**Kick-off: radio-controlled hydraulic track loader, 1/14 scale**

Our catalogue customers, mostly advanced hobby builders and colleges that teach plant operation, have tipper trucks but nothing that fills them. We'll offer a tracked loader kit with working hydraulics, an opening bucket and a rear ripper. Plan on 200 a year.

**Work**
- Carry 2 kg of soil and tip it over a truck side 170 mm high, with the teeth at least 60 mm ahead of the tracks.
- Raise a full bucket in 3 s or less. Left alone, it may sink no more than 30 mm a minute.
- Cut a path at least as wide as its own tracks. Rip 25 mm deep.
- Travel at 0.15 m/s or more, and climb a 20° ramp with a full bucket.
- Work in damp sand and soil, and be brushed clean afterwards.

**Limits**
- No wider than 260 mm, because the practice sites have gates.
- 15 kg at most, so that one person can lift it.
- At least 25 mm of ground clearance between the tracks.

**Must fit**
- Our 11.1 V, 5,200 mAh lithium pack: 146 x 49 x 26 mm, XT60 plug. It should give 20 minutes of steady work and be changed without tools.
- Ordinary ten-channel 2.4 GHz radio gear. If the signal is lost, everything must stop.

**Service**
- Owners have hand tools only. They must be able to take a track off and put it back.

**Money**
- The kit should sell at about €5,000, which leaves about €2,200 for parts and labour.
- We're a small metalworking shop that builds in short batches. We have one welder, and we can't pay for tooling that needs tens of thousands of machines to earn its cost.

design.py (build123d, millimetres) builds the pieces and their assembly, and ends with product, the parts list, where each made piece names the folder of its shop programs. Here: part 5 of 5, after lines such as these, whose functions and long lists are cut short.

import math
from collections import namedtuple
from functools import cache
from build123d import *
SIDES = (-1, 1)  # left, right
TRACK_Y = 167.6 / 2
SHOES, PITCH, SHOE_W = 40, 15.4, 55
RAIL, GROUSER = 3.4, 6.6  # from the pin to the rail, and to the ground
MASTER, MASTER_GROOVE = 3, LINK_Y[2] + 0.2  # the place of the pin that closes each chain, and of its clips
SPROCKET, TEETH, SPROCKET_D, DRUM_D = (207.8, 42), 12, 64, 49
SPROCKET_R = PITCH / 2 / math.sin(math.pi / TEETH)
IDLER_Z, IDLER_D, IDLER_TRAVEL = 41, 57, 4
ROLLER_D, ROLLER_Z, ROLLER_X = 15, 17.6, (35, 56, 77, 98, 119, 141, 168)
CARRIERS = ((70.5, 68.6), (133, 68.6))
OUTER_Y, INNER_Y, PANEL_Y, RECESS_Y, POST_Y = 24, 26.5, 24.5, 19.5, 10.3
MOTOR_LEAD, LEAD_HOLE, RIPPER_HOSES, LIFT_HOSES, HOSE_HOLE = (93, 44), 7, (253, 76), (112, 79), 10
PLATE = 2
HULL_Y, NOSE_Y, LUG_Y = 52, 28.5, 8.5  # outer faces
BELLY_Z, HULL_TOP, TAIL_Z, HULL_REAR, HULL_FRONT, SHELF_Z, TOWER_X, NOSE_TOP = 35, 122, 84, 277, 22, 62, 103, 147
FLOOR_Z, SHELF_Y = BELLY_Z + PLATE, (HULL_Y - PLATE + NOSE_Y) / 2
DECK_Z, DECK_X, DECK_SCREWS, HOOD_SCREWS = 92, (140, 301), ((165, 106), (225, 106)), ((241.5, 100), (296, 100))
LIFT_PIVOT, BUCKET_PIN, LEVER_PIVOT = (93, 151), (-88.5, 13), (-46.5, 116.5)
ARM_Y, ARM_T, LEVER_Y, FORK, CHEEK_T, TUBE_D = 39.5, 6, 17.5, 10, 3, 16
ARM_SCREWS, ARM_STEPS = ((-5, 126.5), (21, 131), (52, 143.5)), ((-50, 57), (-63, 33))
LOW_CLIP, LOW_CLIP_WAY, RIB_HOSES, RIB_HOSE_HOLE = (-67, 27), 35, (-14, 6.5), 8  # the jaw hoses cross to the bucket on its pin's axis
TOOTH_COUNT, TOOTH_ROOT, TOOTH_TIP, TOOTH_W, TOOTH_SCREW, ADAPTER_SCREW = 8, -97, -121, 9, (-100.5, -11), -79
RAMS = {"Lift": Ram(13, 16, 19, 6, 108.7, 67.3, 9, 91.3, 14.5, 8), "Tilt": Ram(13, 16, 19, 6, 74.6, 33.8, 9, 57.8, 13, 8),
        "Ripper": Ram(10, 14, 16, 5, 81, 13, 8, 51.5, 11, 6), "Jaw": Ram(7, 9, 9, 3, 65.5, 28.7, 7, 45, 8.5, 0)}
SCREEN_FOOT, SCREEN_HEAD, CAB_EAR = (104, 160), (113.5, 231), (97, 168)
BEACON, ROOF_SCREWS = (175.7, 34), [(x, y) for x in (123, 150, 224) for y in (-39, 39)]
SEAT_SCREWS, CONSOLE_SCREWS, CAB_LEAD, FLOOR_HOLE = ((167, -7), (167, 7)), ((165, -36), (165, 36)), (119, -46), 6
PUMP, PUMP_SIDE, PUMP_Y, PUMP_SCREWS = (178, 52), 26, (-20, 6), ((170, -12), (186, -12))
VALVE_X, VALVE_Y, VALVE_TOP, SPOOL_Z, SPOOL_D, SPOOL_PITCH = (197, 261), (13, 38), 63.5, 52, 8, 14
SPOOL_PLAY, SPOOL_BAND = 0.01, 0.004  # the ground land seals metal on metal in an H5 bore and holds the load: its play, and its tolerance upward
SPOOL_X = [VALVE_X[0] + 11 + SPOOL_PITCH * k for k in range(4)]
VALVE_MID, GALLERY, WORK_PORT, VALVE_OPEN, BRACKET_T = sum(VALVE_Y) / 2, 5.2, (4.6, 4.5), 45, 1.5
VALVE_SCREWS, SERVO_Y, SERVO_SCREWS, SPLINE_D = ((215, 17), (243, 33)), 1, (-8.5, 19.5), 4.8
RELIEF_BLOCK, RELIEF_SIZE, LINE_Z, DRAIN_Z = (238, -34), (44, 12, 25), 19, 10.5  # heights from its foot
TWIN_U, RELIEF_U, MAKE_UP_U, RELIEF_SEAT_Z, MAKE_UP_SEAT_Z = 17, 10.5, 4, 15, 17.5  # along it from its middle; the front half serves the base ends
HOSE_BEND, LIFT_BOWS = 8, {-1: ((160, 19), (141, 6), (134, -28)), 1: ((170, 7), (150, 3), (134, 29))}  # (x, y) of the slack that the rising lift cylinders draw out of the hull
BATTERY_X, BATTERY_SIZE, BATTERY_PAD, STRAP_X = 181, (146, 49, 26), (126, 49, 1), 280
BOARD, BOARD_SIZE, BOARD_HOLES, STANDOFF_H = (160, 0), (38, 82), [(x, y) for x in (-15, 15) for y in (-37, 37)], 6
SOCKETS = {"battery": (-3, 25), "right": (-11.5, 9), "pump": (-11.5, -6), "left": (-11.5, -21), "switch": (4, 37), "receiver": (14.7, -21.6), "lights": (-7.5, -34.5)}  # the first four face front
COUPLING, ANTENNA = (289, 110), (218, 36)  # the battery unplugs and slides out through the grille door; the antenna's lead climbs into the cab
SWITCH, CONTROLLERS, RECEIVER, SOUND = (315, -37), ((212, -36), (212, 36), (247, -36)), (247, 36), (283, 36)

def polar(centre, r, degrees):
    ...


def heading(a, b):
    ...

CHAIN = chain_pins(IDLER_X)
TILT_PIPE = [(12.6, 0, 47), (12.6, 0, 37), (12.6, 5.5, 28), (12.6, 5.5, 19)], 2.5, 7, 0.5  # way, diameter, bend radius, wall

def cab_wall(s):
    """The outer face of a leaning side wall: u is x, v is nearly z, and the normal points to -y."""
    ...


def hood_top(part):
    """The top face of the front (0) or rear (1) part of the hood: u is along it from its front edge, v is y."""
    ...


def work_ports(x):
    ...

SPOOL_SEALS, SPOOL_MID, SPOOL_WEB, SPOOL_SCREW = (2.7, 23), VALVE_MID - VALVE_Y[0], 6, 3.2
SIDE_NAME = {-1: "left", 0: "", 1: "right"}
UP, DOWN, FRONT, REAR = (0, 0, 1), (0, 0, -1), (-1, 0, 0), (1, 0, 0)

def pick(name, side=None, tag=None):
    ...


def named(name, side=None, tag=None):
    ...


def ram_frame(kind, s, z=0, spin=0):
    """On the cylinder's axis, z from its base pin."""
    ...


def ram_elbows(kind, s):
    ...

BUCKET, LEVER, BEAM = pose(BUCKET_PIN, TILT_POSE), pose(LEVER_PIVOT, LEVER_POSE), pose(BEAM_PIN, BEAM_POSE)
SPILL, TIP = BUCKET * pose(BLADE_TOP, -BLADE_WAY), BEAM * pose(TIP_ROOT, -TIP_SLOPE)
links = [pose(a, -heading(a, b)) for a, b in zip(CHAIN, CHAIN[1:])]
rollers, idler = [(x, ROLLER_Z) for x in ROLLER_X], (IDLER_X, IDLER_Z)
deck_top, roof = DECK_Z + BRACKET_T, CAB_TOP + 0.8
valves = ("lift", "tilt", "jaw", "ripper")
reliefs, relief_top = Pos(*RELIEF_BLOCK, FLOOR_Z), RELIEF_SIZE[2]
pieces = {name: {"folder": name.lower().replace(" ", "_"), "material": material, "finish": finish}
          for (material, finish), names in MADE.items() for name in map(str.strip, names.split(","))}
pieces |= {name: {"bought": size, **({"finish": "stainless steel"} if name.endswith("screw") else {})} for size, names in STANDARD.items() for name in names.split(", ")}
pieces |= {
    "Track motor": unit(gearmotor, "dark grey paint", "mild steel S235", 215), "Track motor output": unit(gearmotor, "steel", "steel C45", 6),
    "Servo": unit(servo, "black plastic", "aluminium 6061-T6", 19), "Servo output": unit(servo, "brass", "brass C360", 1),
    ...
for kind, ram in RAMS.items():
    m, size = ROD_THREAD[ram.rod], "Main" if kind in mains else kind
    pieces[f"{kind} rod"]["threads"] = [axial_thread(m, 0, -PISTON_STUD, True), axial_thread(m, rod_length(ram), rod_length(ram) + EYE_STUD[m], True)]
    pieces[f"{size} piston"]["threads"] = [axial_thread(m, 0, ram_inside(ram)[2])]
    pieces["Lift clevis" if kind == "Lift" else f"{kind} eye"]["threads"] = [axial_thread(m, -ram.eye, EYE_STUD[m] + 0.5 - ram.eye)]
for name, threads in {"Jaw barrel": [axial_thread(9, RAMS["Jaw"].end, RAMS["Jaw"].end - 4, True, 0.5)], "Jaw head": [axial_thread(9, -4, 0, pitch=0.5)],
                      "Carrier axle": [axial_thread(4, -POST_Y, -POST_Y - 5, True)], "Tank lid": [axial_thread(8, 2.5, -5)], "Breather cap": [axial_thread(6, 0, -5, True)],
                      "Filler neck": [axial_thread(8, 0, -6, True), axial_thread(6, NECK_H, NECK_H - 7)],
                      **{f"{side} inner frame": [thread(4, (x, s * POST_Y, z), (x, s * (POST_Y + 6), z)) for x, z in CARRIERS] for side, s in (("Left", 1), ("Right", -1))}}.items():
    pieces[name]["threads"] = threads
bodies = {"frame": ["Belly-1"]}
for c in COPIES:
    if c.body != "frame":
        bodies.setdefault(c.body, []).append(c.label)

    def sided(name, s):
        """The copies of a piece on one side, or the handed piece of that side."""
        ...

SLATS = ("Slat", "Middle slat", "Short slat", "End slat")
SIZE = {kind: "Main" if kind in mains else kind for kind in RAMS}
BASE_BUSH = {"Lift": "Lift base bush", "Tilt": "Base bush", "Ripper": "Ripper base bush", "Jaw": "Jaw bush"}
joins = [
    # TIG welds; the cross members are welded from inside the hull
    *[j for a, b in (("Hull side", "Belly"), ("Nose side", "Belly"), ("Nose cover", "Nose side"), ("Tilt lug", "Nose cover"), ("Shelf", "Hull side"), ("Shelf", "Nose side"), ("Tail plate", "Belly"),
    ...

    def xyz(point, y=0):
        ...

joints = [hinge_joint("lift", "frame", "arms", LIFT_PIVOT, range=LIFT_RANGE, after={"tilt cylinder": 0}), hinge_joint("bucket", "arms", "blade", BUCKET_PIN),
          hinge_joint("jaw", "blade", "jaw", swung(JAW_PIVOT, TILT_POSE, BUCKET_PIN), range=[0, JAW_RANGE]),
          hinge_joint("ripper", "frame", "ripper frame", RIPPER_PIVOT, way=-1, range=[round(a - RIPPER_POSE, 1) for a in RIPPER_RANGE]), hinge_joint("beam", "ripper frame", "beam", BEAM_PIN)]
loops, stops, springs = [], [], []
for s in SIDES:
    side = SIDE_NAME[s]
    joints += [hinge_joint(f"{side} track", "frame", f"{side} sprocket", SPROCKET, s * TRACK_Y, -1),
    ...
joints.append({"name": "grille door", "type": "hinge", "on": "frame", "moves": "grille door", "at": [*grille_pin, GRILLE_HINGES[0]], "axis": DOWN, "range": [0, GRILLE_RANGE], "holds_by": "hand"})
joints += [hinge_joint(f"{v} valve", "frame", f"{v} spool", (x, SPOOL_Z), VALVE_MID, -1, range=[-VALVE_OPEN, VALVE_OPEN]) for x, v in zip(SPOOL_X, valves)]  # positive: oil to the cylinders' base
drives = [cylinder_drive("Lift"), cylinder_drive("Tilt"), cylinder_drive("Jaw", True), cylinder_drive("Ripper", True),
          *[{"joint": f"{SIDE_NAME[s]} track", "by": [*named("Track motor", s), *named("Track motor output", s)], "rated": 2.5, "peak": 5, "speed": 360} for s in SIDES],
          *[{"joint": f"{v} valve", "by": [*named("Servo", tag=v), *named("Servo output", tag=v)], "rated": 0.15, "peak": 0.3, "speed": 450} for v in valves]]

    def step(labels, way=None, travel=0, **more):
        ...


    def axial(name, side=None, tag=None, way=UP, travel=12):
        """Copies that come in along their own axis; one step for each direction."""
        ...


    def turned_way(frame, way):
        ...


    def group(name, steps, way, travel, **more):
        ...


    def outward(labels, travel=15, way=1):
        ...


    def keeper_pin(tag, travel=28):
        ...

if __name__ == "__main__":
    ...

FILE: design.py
    def cylinder(kind, s, way, travel):
        ram, size, name, axis = RAMS[kind], SIZE[kind], f"{SIDE_NAME[s]} {kind.lower()}", turned_way(ram_frame(kind, s), UP)
        seals, head = named(f"{size} seal", s, kind), "Jaw head" if kind == "Jaw" else f"{size} gland"
        eye = [step(named("Lift clevis" if kind == "Lift" else f"{kind} eye", s))] + (axial("Gauge strip", s, "rod", REAR) if kind == "Tilt" else [])
        steps = [step(named(f"{kind} barrel", s)), *axial(f"{size} cap", s, kind, DOWN)]
        if kind == "Tilt":
            steps += [*axial("Gauge saddle", s, way=REAR), *axial("Gauge strip", s, "barrel", REAR), *axial("Hose elbow", s, kind), *axial("Tilt pipe", s, way=DOWN, travel=3), *axial("Pipe union", s, way=DOWN, travel=3)]
        steps += [step(named(BASE_BUSH[kind], s, kind), (0, s, 0), 22),
                  *group(f"{name} piston", [step(named(f"{kind} rod", s)), *axial(f"{size} piston", s, kind, DOWN), step(seals[-1:], Vector(axis) * -1, 14)], axis, ram.end),
                  *group(f"{name} gland", [step(named(head, s, kind)), *axial(f"{size} rod seal", s, kind, travel=4), *([step(seals[:1], Vector(axis) * -1, 5)] if ram.screws else [])], axis, 60),
                  *axial("Gland screw", s, kind, travel=6), *group(f"{name} eye", eye, axis, 60)]
        if kind != "Tilt":
            steps += axial("Hose elbow", s, kind)
        if kind == "Jaw":
            steps += [*axial("Jaw ear pin", s), *axial("Ear clip", s, way=FRONT, travel=6)]
        return group(f"{name} cylinder", steps, way, travel)

    def track_frame(s):
        side, out, inward = SIDE_NAME[s], (0, s, 0), (0, -s, 0)
        rings = list(zip(named("Bearing outer ring", s), named("Bearing inner ring", s)))
        drive = [step(named("Spindle", s)), step(list(rings[1]), out, 8),
                 *group(f"{side} output shaft", [step(named("Output shaft", s)), step(named("Hub dowel", s), out, 8)], out, 35), step(list(rings[0]), inward, 20), *axial("Shaft clip", s, way=FRONT, travel=10)]
        wheel = [step(named("Idler", s)), step(named("Idler bush", s), out, 18), step(named("Idler yoke", s), REAR, 45), step(named("Idler axle", s), out, 28), step(named("Idler spring", s), REAR, 5),
                 step(named("Tension screw", s), REAR, 52)]
        steps = [step(sided("Inner frame", s)), step(named("Frame grommet", s), inward, 5), step(named("Track motor", s) + named("Track motor output", s), out, 30), *group(f"{side} final drive", drive, out, 25), *axial("Spindle screw", s, travel=30),
                 step(named("Roller axle", s), out, 15), step(named("Track roller", s), out, 26), *group(f"{side} idler", wheel, out, 20), step(sided("Outer frame", s), out, 20), *axial("Frame bolt", s, travel=37), *axial("Low frame bolt", s, travel=32),
                 *[step(named(n, s), out, 25) for n in ("Roller cap", "Pivot cap", "Cap screw", "Idler cover", "Cover screw")],
                 step(named("Grease cap", s), UP, 5), step(named("Carrier roller", s), UP, 15), step(named("Carrier axle", s), out, 30)]
        return [*group(f"{side} track frame", steps, out, 20), *axial("Mount screw", s, travel=6), *axial("Tie screw", s, travel=6), *axial("Tail screw", s),
                *[step(named(n, s), out, 25) for n in ("Sprocket", "Hub cover", "Hub screw", "Sprocket guard", "Guard screw")]]

    master = MASTER - 1  # the shoe that closes each chain, behind the sprocket
    chains = []
    for k in (n % SHOES for n in range(master - 1, master - SHOES, -1)):
        shoes, off = {s: named("Track shoe", s)[k] for s in SIDES}, turned_way(links[k], DOWN)
        if off[2] > 0.7:  # under the side boxes
            chains += [step([shoe], path=[Vector(off) * 8, (0, s * 30, 0)]) for s, shoe in shoes.items()]
        else:
            chains.append(step(list(shoes.values()), off, 8))
    chains += [step([named("Track shoe", s)[master] for s in SIDES], turned_way(links[master] * Rot(0, 26, 0), REAR), 12, turn={"at": xyz(CHAIN[master]), "axis": [0, 1, 0], "angle": 26}),
               *axial("Track pin", travel=36), *axial("Master pin", travel=36), *axial("Master clip", way=FRONT, travel=4)]

    def from_bucket(way):
        return turned_way(BUCKET, way)

    def toothed(holder, k):
        return group(f"tooth {k}", [step([holder]), step([f"Tooth-{k}"], from_bucket(FRONT), 10), step([f"Tooth screw-{k}"], (0, -1, 0), 7)], from_bucket(FRONT), 20)

    blade_back, spill_up = turned_way(SPILL, REAR), turned_way(SPILL, UP)
    # Link ribs and arm ribs are welded on first, and reamed in line while both ends of their axes are still open
    blade_steps = [{"group": "ribbed blade", "steps": [step(["Blade-1"]), *[step(named(n), blade_back, 30) for n in ("Link rib", "Arm rib")]]}, step(["@ribbed blade"]),
                   *[step(named(n), blade_back, 30) for n in ("Jaw rib", "Blade stiffener")],
                   *group("spill guard", [step(["Spill rail-1"]), *[step(named(n), spill_up, 5) for n in SLATS], step(["Spill frame-1"], spill_up, 35)], spill_up, 10),
                   *[x for s in SIDES for x in group(f"{SIDE_NAME[s]} blade side", [step(named("Blade side", s)), step(named("Jaw boss", s), (0, -s, 0), 5),
                                                                                     step(named("Blade wear plate", s) + named("Jaw pivot bush", s), (0, s, 0), 7)], (0, s, 0), 10)],
                   *[x for s in SIDES for x in group(f"{SIDE_NAME[s]} tilt link", [step(named("Tilt link", s)), step(named("Link bush", s, "link"), (0, s, 0), 12)], REAR, 20)], *keeper_pin("link", 20),
                   *axial("Rib grommet", travel=5)]
    jaw_steps = [step(["Jaw floor-1"]), *outward(named("Jaw side")), *outward(named("Jaw wear plate")), *toothed("Left corner cutter-1", 1), *toothed("Right corner cutter-1", TOOTH_COUNT),
                 *axial("Cutter screw", travel=8), *[x for k, adapter in enumerate(named("Tooth adapter"), 2) for x in toothed(adapter, k)], *axial("Adapter screw", travel=5)]
    arm_steps = [step(["Cross tube-1"]), *outward(named("Lever lug")[::2], 35), *outward(named("Lever stop")[::2], 30), *outward(named("Lever stop")[1::2], 20),
                 *outward(named("Lever lug")[1::2]),
                 *[x for s in SIDES for x in group(f"{SIDE_NAME[s]} arm", [step(named("Lift arm", s)), step(named("Arm boss", s)[:1], (0, -s, 0), 5), step(named("Arm boss", s)[1:], (0, s, 0), 5),
                                                                          step(named("Arm rail", s), (0, -s, 0), 5)], (0, s, 0), 10)],
                 *outward(named("Step", tag="arm") + named("Pointer")), *outward(named("Tower bush") + named("Arm bush") + named("Link bush", tag="arm"), 22),
                 *outward(named("Rail post") + named("Hose clip"), 6, -1), *axial("Arm screw", travel=10)]
    beam_steps = [step(["Ripper beam-1"]), *outward(named("Ripper cheek")[::2], 20), step(named("Shank pocket"), turned_way(BEAM, REAR), 10), *outward(named("Cheek back")), *outward(named("Ripper cheek")[1::2]),
                  *outward(named("Cheek boss") + named("Beam cap"), 5),
                  *[x for k in (1, 2, 3) for x in (*group(f"shank {k}", [step([f"Ripper shank-{k}"]), step([f"Ripper tip-{k}"], turned_way(TIP, FRONT), 16), step(named("Tip screw")[2 * k - 2:2 * k], (0, 1, 0), 8)],
                                                           turned_way(BEAM, DOWN), 20), step([f"Shank screw-{k}"], (0, 1, 0), 12))]]
    tank_steps = [step(["Tank-1"]), *axial("Filter", travel=75), *axial("Straight fitting", tag="tank"), *group("tank lid", [step(["Tank lid-1"]), step(["Lid seal-1"], DOWN, 5)], UP, 8), *axial("Lid screw", travel=8)]
    valve_steps = [step(["Valve block-1"]), *axial("Gallery plug"), *axial("Straight fitting", tag="valve"), *axial("Orifice plug"), *axial("Twin fitting", tag="valve"), *axial("Single fitting"),
                   *[x for v in valves for x in group(f"{v} spool", [step(named("Valve spool", tag=v)), *axial("Spool seal", tag=v, travel=26), *axial("Spool nose seal", tag=v, travel=6)], (0, -1, 0), 30)], *axial("Spool clip", way=FRONT),
                   step(["Servo bracket-1"], DOWN, 45), *[step(named("Servo", tag=v) + named("Servo output", tag=v), (0, -1, 0), 14) for v in valves], *axial("Servo screw", travel=6), *axial("Spool screw", travel=5)]
    relief_steps = [step(["Relief block-1"]), *[step(named(n), DOWN, 16) for n in ("Relief ball", "Relief spring", "Relief screw")], *[step(named(n), UP, 10) for n in ("Make-up ball", "Make-up plug")],
                    *[x for n in ("Straight fitting", "Hose elbow", "Twin fitting") for x in axial(n, tag="relief")]]
    deck_steps = [step(["Deck-1"]), *axial("Deck spacer"), step(named("Standoff"), DOWN, 10), step(["Board-1"], UP, 15), *axial("Board screw", travel=8),
                  step(named("Speed controller") + ["Receiver-1", "Sound unit-1", "Battery pad-1", "Battery connector-1"], UP, 20)]
    hood_up = hood_top(0).z_dir
    hood_steps = [step(["Hood front-1"]), step(["Hood rear-1"], REAR, 10), step(["Catch tab-1"], REAR, 10), *axial("Hood hatch"), *outward(named("Hood door")), *axial("Hatch hinge", tag="door"),
                  *axial("Mesh rivet", travel=4), *axial("Catch magnet", tag="grille"),
                  *group("grille door", [step(["Grille frame-1"]), step(["Grille-1"], REAR, 10), step(["Catch tab-2"], FRONT, 10), *axial("Door magnet", tag="grille")], REAR, 10),
                  *[step(list(pair), (0, -1, 0), 6) for pair in zip(named("Door hinge", tag="grille"), named("Door hinge leaf", tag="grille"))],
                  *axial("Grab handle", tag="hood"), step(named("Hood rail", tag="hood"), hood_up, 8), step(named("Stack foot"), UP, 8), step(["Exhaust-1"], UP, 8),
                  *[step([f"{n}-1"], UP, 25) for n in ("Intake stem", "Intake bowl", "Intake lid", "Intake screw")], *axial("Latch", tag="hood"), *axial("Shovel"), *axial("Shovel clip")]

    def wall_out(s):
        return cab_wall(s).z_dir * -s

    cab_steps = [step(["Cab-1"]), *group("cab interior", [step(["Cab floor-1"]), *axial("Floor grommet", travel=4), step(["Seat-1", "Console-1"], UP, 20), *axial("Seat screw", travel=8), *axial("Catch magnet", tag="cab", travel=3)], DOWN, 105),
                 *axial("Floor screw", travel=7),
                 *axial("Windscreen"), *axial("Rear glass"), *axial("Wiper", travel=4), *axial("Work lamp"), *axial("Roof panel"), *axial("Roof screw"), *axial("Beacon base"), *axial("Beacon LED"), *axial("Beacon lens"),
                 *group("screen guard", [step(["Screen guard-1"]), *axial("Guard bracket")], FRONT, 25), *axial("Bracket screw"), *axial("Pillar rail"), *axial("Grab handle", tag="cab"), *axial("Latch", tag="cab"),
                 *axial("Hood rail", tag="cab"), *axial("Hatch hinge", tag="cab"), *group("roof box", [step(["Roof box mesh-1"]), *axial("Roof box lock"), *axial("Aerial foot"), *axial("Aerial", travel=5)], REAR, 30), *axial("Mesh screw"),
                 *[x for s in SIDES for x in (step(named("Side glass", s), wall_out(s), 6), step(named("Window frame", s), wall_out(s), 6),
                                              *group(f"{SIDE_NAME[s]} door", [step(named("Cab door", s)), step(named("Door glass", s), -wall_out(s), 5), *axial("Door handle", s),
                                                                               *axial("Door magnet", s, way=DOWN, travel=3)], wall_out(s), 10),
                                              *[step(list(pair), wall_out(s), 6) for pair in zip(named("Door hinge", s), named("Door hinge leaf", s))])]]
    order = [
        step(["Belly-1"]), step(named("Nose side"), UP, 20), step(["Nose cover-1"], FRONT, 60), step(named("Tilt lug"), UP, 15), *outward(named("Shelf")), *outward(named("Hull side")),
        step(["Tail plate-1"], UP, 10), step(named("Cross member"), (0, 1, 0), 112), step(["Main switch-1"], DOWN, 22), *outward(named("Hull grommet"), 5), *axial("Hose grommet", travel=5),
        {"group": "tank", "steps": tank_steps}, {"put": ["@tank"], "path": [[38, 0, 0], [0, 0, 13], [30, 0, 0], [0, 0, 80]]}, step(["Filler neck-1"], UP, 35), step(["Breather cap-1"], UP, 8),
        *group("pump", [step(["Pump-1"]), *axial("Straight fitting", tag="pump")], UP, 90), *group("relief valves", relief_steps, UP, 90), *axial("Belly screw", travel=8),
        *group("valve bank", valve_steps, UP, 90), *axial("Valve screw", travel=10),
        *group("deck", deck_steps, UP, 35), *axial("Deck screw", travel=8), step(["Battery-1"], UP, 30), step(["Battery strap-1"], in_place="tied"),
        *[x for s in SIDES for x in cylinder("Lift", s, FRONT, 100)], *keeper_pin("lift"), *group("arms", arm_steps, (-0.6, 0, 0.8), 60), *keeper_pin("arm"),
        *outward(named("Lift eye pin"), 20), *axial("Pin clip", tag="lift", way=FRONT, travel=8),
        *[x for s in SIDES for x in group(f"{SIDE_NAME[s]} lever", [step(named("Lever core", s)), step(named("Lever cheek", s)[:1], (0, -s, 0), 5), step(named("Lever cheek", s)[1:], (0, s, 0), 5),
                                                                   step(named("Lever bush", s), (0, s, 0), 18)], FRONT, 70)], *keeper_pin("lever", 25),
        *[x for s in SIDES for x in cylinder("Tilt", s, UP, 30)], *keeper_pin("tilt", 25), *keeper_pin("top", 20),
        *group("blade", blade_steps, FRONT, 100), *keeper_pin("bucket", 16), *keeper_pin("foot", 18),
        *group("jaw", jaw_steps, from_bucket(FRONT), 70), *keeper_pin("jaw", 12), *[x for s in SIDES for x in cylinder("Jaw", s, from_bucket(REAR), 30)], *keeper_pin("ram", 22),
        *axial("Ear screw", travel=7),
        *outward(named("Cylinder shield")), *axial("Shield screw", travel=5), *axial("Sensor cover"),
        *[x for s in SIDES for x in group(f"{SIDE_NAME[s]} side box", [step(sided("Side box", s)), *axial("Trim screw", s, travel=5), *axial("Latch", s, "box"), *axial("Hatch hinge", s, "box")], (0, s, 0), 6)], *axial("Box screw", travel=5),
        *[x for s in SIDES for x in track_frame(s)], *chains,
        *group("ripper frame", [step(["Ripper web-1"]), *outward(named("Ripper arm")), *axial("Step", tag="lower"), *outward(named("Ripper bush"), way=-1), *outward(named("Lower beam bush"))], REAR, 30),
        step(["Lower axle-1", "Upper axle-1"], (0, 1, 0), 150), *[x for s in SIDES for x in cylinder("Ripper", s, (0, s, 0), 25)],
        *[x for s in SIDES for x in group(f"{SIDE_NAME[s]} upper link", [step(sided("Upper link", s)), *axial("Step", s, "upper"), step(named("Upper beam bush", s) + named("Upper bush", s), (0, s, 0), 12)], (0, s, 0), 25)],
        *axial("Axle washer"), *axial("Axle screw"), *group("ripper beam", beam_steps, REAR, 40), *axial("Ripper pin", travel=20), *axial("Pin clip", tag="ripper", way=FRONT, travel=8),
        *group("cab", cab_steps, UP, 60), *axial("Cab screw", travel=7), *group("hood", hood_steps, (1, 0, 1), 70), *axial("Hood screw", travel=5)]

    # Oil (ISO VG 22): tank, pump with relief valve (2 MPa), pressure gallery, four valves, one pair of hoses to each cylinder, tank gallery, filter, tank.
    # The pump's relief valve spills to the tank by a hose of its own, and the transmitter mixes the pump's channel with the valves', so that it only idles while they are centred.
    # The tilt lines pass through the relief block. With the bucket on a stop the lift then takes 274 N of its 531 rolled back and loaded, and at most 475 N fully dumped.
    # The ports in the barrels are deburred before a seal goes past them.
    def run(body, *points, at=Location()):
        return [[body, (at * Pos(*p)).position] for p in points]

    def aimed(body, point, way, at=Location()):
        """A station at which the heading is given."""
        return [[body, (at * Pos(*point)).position, Vector(turned_way(at, way)).normalized()]]

    def bend(body, start, ahead, aside, radius, turn=90, at=Location()):
        """Stations along an arc that leaves start heading ahead, and turns aside."""
        ahead, aside = Vector(ahead), Vector(aside).normalized()
        steps = [(math.sin(a), math.cos(a)) for a in map(math.radians, range(0, turn + 1, 45))]
        return [station for sin, cos in steps for station in aimed(body, Vector(start) + (ahead * sin + aside * (1 - cos)) * radius, ahead * cos + aside * sin, at)]

    def handed(s, *points):
        return [(x, s * y, z) for x, y, z in points]

    def cable(d, way, finish="black rubber"):
        """Through (body, point) stations; at each that isn't aimed it heads from the one before to the one after."""
        spots = [station[1] for station in way]
        return {"d": d, "finish": finish, "through": [[body, p, aim[0] if aim else (spots[min(k + 1, len(way) - 1)] - spots[max(k - 1, 0)]).normalized()]
                                                      for k, (body, p, *aim) in enumerate(way)]}

    def hose(kind, s, port):
        """From its valve to port 0 (base) or 1 (rod end) of the cylinder on side s."""
        ram, section, barrel_body = RAMS[kind], valves.index(kind.lower()), f"{SIDE_NAME[s]} {kind.lower()} barrel"
        x, y, z = (RELIEF_BLOCK[0] + SIDES[port] * TWIN_U, RELIEF_BLOCK[1], FLOOR_Z + relief_top) if kind == "Tilt" else (*work_ports(SPOOL_X[section])[port], VALVE_TOP)
        level, lane = VALVE_TOP + 8.5 + HOSE_BEND + 2.5 * (section % 3), 3 * port
        way = bend("frame", (x, y + s * 2.1, z + 8.5), UP, (0, s, 0) if kind == "Ripper" else FRONT, level - z - 8.5)
        fitting, axis = ram_elbows(kind, s)[port], ram_frame(kind, s, spin=180)
        barb = run(barrel_body, (11, 0, 3.1), (5, 0, 3.1), at=fitting)
        if kind == "Ripper":
            way += aimed("frame", (RIPPER_HOSES[0] - 1.5 + lane, s * (HULL_Y - PLATE / 2), RIPPER_HOSES[1] + lane / 2), (0.1, s, 0))
            return way + (run(barrel_body, (11.1, -s * 4.5, 5), (11.1, -s * 4, 22), at=axis) if port else []) + aimed(barrel_body, (8, 0, 3.1), (-1, 0, 0), fitting) + barb[1:]
        if kind == "Lift":
            way += run("frame", *[(u + s * lane / 2, v + lane, level - 2.5 * (s < 0)) for u, v in LIFT_BOWS[s]])
            way += [station for dx in (6, -2) for station in aimed("frame", (LIFT_HOSES[0] + dx, s * (SHELF_Y - 1.5 + lane), LIFT_HOSES[1]), FRONT)]
            return way + (run(barrel_body, (12.1, -s * 4.5, 8), (11.5, -s * 4, 30), (12, -s, 60), at=axis) if port else []) + barb
        y = 17 - s * (lane - 1.5) if kind == "Tilt" else 21.5
        x = 98.5 if kind == "Tilt" else 96.5 + lane
        way += run("frame", *handed(s, (160, y - 6, level), (118, y, level + 3), (x + 2, y, 104), (x, y, 125), (x - 3, y, 150)))
        if kind == "Tilt":
            way += bend("frame", (90.5, s * y, 168 - lane), UP, FRONT, 10, 180) + run("frame", (69, s * y - lane, 156)) + run(barrel_body, (10.2, 5.5 * port, -3), at=axis)
            return way + (run(barrel_body, *[(a, b, c + d) for a, b, c in TILT_PIPE[0][-1:] for d in (-9, -6, 1)], at=axis) if port else barb[1:])
        way += aimed("frame", (86 + lane, s * 24, 176 - lane), (-1, s * 0.8, 0.4)) + aimed("arms", (58, s * 34.5, 140 - lane), (-1, s * 0.25, -0.5))
        clips = [(x, ARM_Y - ARM_T / 2 - 1.7, z - 5.3 - 1.1 * lane) for x, z in ARM_SCREWS[:0:-1]]
        way += run("arms", *handed(s, *clips, (-4, 34.5, 109 - lane), (-22, 34.5, 96 - lane), (-44 + lane, 34.5, 70), (-51 + lane, 34.5, 45)))
        low, pin_y = polar(LOW_CLIP, 1.6 - 1.1 * lane, LOW_CLIP_WAY + 90), 18 - lane
        way += [station for d in (4, -4) for u, w in [polar(low, d, LOW_CLIP_WAY)] for station in aimed("arms", (u, s * 34.7, w), xyz(polar((0, 0), -1, LOW_CLIP_WAY)))]
        way += aimed("arms", xyz(polar(BUCKET_PIN, 6, LOW_CLIP_WAY), s * (pin_y + 9)), xyz(polar((0, 0), -1.5, LOW_CLIP_WAY), -s))
        u, w = polar(RIB_HOSES, (1.5 - lane) / 1.2, heading((0, 0), RIB_HOSES) + 90)
        way += bend("blade", (0, s * pin_y, 0), (0, -s, 0), (u, 0, w), math.hypot(u, w) / 2, 180, BUCKET) + aimed("blade", (u, s * 46, w), (0, s, 0), BUCKET)
        way += run("blade", *handed(s, *(((-11, 62, 20), (-6, 76, 42)) if port else ((-6, 60, 8), (8, 76, 9)))), at=BUCKET)
        return way + barb

    def line(*fittings, via):
        """A 4 mm hose between two straight fittings."""
        first, last = [pick("Straight fitting")[k].at for k in fittings]
        return aimed("frame", (0, 0, 8), UP, first) + run("frame", *via) + aimed("frame", (0, 0, 8), DOWN, last)

    def tilt_line(port):
        """From the tilt valve to the relief block."""
        (x, y), end = work_ports(SPOOL_X[1])[port], RELIEF_BLOCK[0] + SIDES[port] * (RELIEF_SIZE[0] / 2 + 3.1)
        over, radius = Vector(end - x, RELIEF_BLOCK[1] - y).normalized(), 2 * HOSE_BEND
        return (bend("frame", (x, y, VALVE_TOP + 8.5), UP, over, radius) + bend("frame", Vector(end, RELIEF_BLOCK[1], VALVE_TOP + 8.5 + radius) - over * radius, over, DOWN, radius)
                + run("frame", (11, 0, 3.1), (5, 0, 3.1), at=pick("Hose elbow", tag="relief")[port].at))

    def lead(*points):
        return run("frame", *points)

    def on_board(name, high):
        x, y = SOCKETS[name]
        return [(BOARD[0] + x, BOARD[1] + y, DECK_Z + STANDOFF_H + 1.6 + high + rise) for rise in (0, 3)]

    def from_plug(name, high):
        """Out of a plug on the board's front edge, and up over the board."""
        x, y, z = BOARD[0] - BOARD_SIZE[0] / 2, BOARD[1] + SOCKETS[name][1], DECK_Z + STANDOFF_H + 1.6 + high
        return [(x, y, z), (x - 13, y, z + 0.5), (x - 19, y, z + 7), (x - 12, y, 117)]

    # Electrics
    # 11.1 V, 11 A (26 A peak): battery, XT60 connector behind the grille door, XT60 lead, board (20 A blade fuse; 1.9 milliohm transistor, 0.3 W at 11 A). The main switch shuts the transistor off and so stops every drive.
    #   Speed controller-1 and -2 (30 A): XT30 lead from the board; three-core lead to the left and the right track motor (3.2 A, 8 A peak).
    #   Speed controller-3 (30 A): XT30 lead from the board; three-core lead to the pump motor (4 A, 9 A peak).
    # 5 V, 3 A: step-down converter on the board; plug to the receiver, which feeds four valve servos (0.4 A each) and the sound unit (0.4 A) and signals the controllers.
    #   Two work lamps (40 mA each) and two beacons in series (20 mA, resistor on the board): one plug, leads up the left front pillar, bedded in glue where they leave the cab.
    # The receiver's antenna lies on the console's shelf, behind the acrylic rear window; the whip on the roof box is a scale dummy.
    # No brakes, encoders or sensors. The receiver's fail-safe stops the motors and centres the valves.
    power, hole = deck_top + 4, (186, 33)
    cables = [cable(2.5, hose(kind, s, port)) for kind in RAMS for s in SIDES for port in (0, 1)]
    cables += [cable(4, line(0, 2, via=[(135, -13, 52)])), cable(4, line(3, 4, via=[(178, 22, 48)])), cable(4, line(5, 1, via=[(150, 24, 56), (128, 21, 47)]))]
    cables += [cable(4, line(8, 7, via=[(150, -6, 70), (130, 16, 69)])), cable(4, line(9, 6, via=[(198, -34, 52), (190.5, -33, 68.5), (179, -32, 73), (165, -30, 73), (140, -27, 71)])), *[cable(2.5, tilt_line(port)) for port in (0, 1)]]
    cables += [cable(4, lead((321, -BATTERY_SIZE[1] / 2, 113), (320.5, -31, 113), (315, -40, 111), *[(COUPLING[0] + dx, -42, COUPLING[1]) for dx in (18, 12)]), "red rubber"),
               cable(4, lead(*[(COUPLING[0] - dx, -42, COUPLING[1]) for dx in (12, 18)], (230, -42.5, 113), (185, -43, 116), (162, -30, 116), (150, 5, 113), (140, 22, 116), *from_plug("battery", 4.1)[::-1]), "red rubber"),
               cable(1.2, lead((RECEIVER[0] - 15, RECEIVER[1], deck_top + 9), (RECEIVER[0] - 21, RECEIVER[1], deck_top + 11), *[(*ANTENNA, z) for z in (116, 160, 186)],
                               (ANTENNA[0], 30, 194), (ANTENNA[0], 17, 194.8), (ANTENNA[0], -15, 194.8))),
               cable(2, lead(*on_board("switch", 6), (172, 15, 119), (174, -22, 119), (190, -28, 112), (300, -29, 110), (SWITCH[0], SWITCH[1], 105), (*SWITCH, TAIL_Z - PLATE + 17)), "red rubber"),
               cable(2, lead(*on_board("receiver", 6), (177, -12, 118.5), (177, 20, 118.5), (190, 28, 112), (224, 30, 110), (RECEIVER[0] - 10, RECEIVER[1] - 3, deck_top + 16), (RECEIVER[0] - 10, RECEIVER[1] - 3, deck_top + 11)), "red rubber"),
               cable(1.5, lead((RECEIVER[0] + 15, RECEIVER[1], power), (SOUND[0] - 15, SOUND[1], power)))]
    for (x, y), name in zip(CONTROLLERS, ("left", "right", "pump")):
        s, over_battery = math.copysign(1, y), [(241 + 2 * (name == "pump"), v, deck_top + 28.5) for v in (-26, 0, 26)]
        cables += [cable(3, lead(*from_plug(name, 2.6), (152, SOCKETS[name][1] + s * 6, 118.5), (177, s * 30, 118), (190, y + s * 3 * (x > 230), 116),
                                 (x - 16, y + s * 3, deck_top + 19), (x - 9, y + s * 3, deck_top + 13), (x - 9, y + s * 3, deck_top + 8)), "red rubber"),
                   cable(1.2, lead((x + 9, y, deck_top + 8), (x + 9, y, deck_top + 20), *over_battery * (s < 0),
                                   (RECEIVER[0] - 4 + (x - y) / 40, RECEIVER[1], deck_top + 20), (RECEIVER[0] - 4 + (x - y) / 40, RECEIVER[1], deck_top + 11)))]
        if name == "pump":
            way = [(x - 15, y, power), (x - 17.5, y, power + 5), (x - 24, y + 4, power + 7), (196, y + 4, power + 7), (hole[0], -38, deck_top + 2), (hole[0], -38, 86), (PUMP[0], -40, 72), (PUMP[0], -40, PUMP[1] + 14)]
        else:
            way = handed(s, (x - 15, 34, power), (hole[0] + 2, hole[1] - 1, power - 1), (hole[0], hole[1] - 1, 87), (172, 40, 74), (130, 42, 56), (102, 39, 46), (MOTOR_LEAD[0], HULL_Y - 5, MOTOR_LEAD[1]),
                         (MOTOR_LEAD[0], TRACK_Y - INNER_Y + 4, MOTOR_LEAD[1]), (95, TRACK_Y - 14, 43), (SPROCKET[0] - 107, TRACK_Y - 11, SPROCKET[1]))
        cables.append(cable(3, lead(*way)))
    cables += [cable(1.2, lead((x, SERVO_Y - 16, SPOOL_Z + 17), (x - 3, SERVO_Y - 16, 76), (x - 14, -4, 88.5 - 0.4 * k), (194, 24, 89), (hole[0] - 2 + 1.4 * k, 38, 91), (hole[0] + 1.4 * k, 42, 102),
                               (RECEIVER[0] - 20, 43, 109), (RECEIVER[0] - 9 + 3 * k, RECEIVER[1] + 5, deck_top + 16), (RECEIVER[0] - 9 + 3 * k, RECEIVER[1] + 5, deck_top + 11))) for k, x in enumerate(SPOOL_X)]
    pillar = [*on_board("lights", 6), (135, -41, 113), (*CAB_LEAD, 117), (*CAB_LEAD, 130), (111, -50, 160), (119, -45, 225), (121, -40, 243)]
    for s in SIDES:
        cables += [cable(1.2, lead(*pillar, (124, s * 30, 243), (121, s * 32, 239), (SCREEN_HEAD[0], s * 32, 239))),
                   cable(1.2, lead(*pillar, (160, s * 30, 244), (BEACON[0] - 3, s * BEACON[1], 243), (BEACON[0], s * BEACON[1], 246), (BEACON[0], s * BEACON[1], roof - 0.5)))]

    LOAD_CYCLE = ((1.1, (0, -10, 0, -7), (240, 240)),  # drive in with the bucket level and the ripper raised
                  (0.6, (0, 0, 0, -7), (240, 240)),  # roll back
                  (1.5, (64, 0, 0, -7), (120, 360)),  # lift and turn
                  (0.7, (64, -12, 0, -7), (120, 360)),  # tip
                  (1, (64, -12, -27, -7), (120, 360)),  # open the jaw
                  (1.6, (0, 0, 0, 0), (0, 0)))

    def working(before, seconds, travels, turns):
        """One move, with the valves open whose cylinders travel."""
        move = {}
        for valve, start, end in zip(valves, before[1], travels):
            move |= {f"{valve} cylinder": end, f"{valve} valve": VALVE_OPEN * ((end > start) - (end < start))}
        for side, turn in zip(("left", "right"), turns):
            move |= {f"{side} track": turn, f"{side} idler": round(turn * SPROCKET_R / (IDLER_D / 2 + RAIL))}
            move |= {f"{side} {kind} {k + 1}": round(turn * SPROCKET_R / (ROLLER_D / 2)) for kind, points in (("roller", rollers), ("carrier", CARRIERS)) for k in range(len(points))}
        return {"move": move, "seconds": seconds, "light": True}

    product = {
        "name": "RC hydraulic track loader, 1/14 scale", "yearly": 200, "pieces": pieces, "bodies": bodies, "joins": joins, "joints": joints, "loops": loops, "stops": stops, "springs": springs,
        "drives": drives, "cables": cables, "order": order, "digs": named("Tooth") + named("Ripper tip") + named("Ripper shank"),
        "tools": [{"on": "Jaw floor-1", "at": (BUCKET * Pos(-55, 0, 20)).position, "payload_kg": 2}],
        "carries": [{"on": ["Jaw floor-1"], "newtons": 20}],
        "tolerances": {"Valve block": {"features": [{"at": [x, VALVE_MID, SPOOL_Z], "d": SPOOL_D, "size": "H5", "ra": 0.4} for x in SPOOL_X]},
                       "Valve spool": {"features": [{"at": [0, 0, SPOOL_MID], "d": SPOOL_D - SPOOL_PLAY, "size": [0, SPOOL_BAND], "ra": 0.2}]}},
        "show": [working(LOAD_CYCLE[k - 1], *move) for k, move in enumerate(LOAD_CYCLE)],
        "spec": {"size": [None, 228, None], "grams": 13000, "volts": 11.1, "loads": [{"in": "Lift barrel-1", "bar": 30}],
                 "flows": [{"of": "hydraulic oil", "bar": 20, "in": [VALVE_X[0] + 6, VALVE_MID, SPOOL_Z - GALLERY], "out": [*work_ports(SPOOL_X[0])[0], VALVE_TOP - 5],
                            "open": {"lift valve": VALVE_OPEN}, "shut": {"lift valve": 0}, "bore": 1}]}}
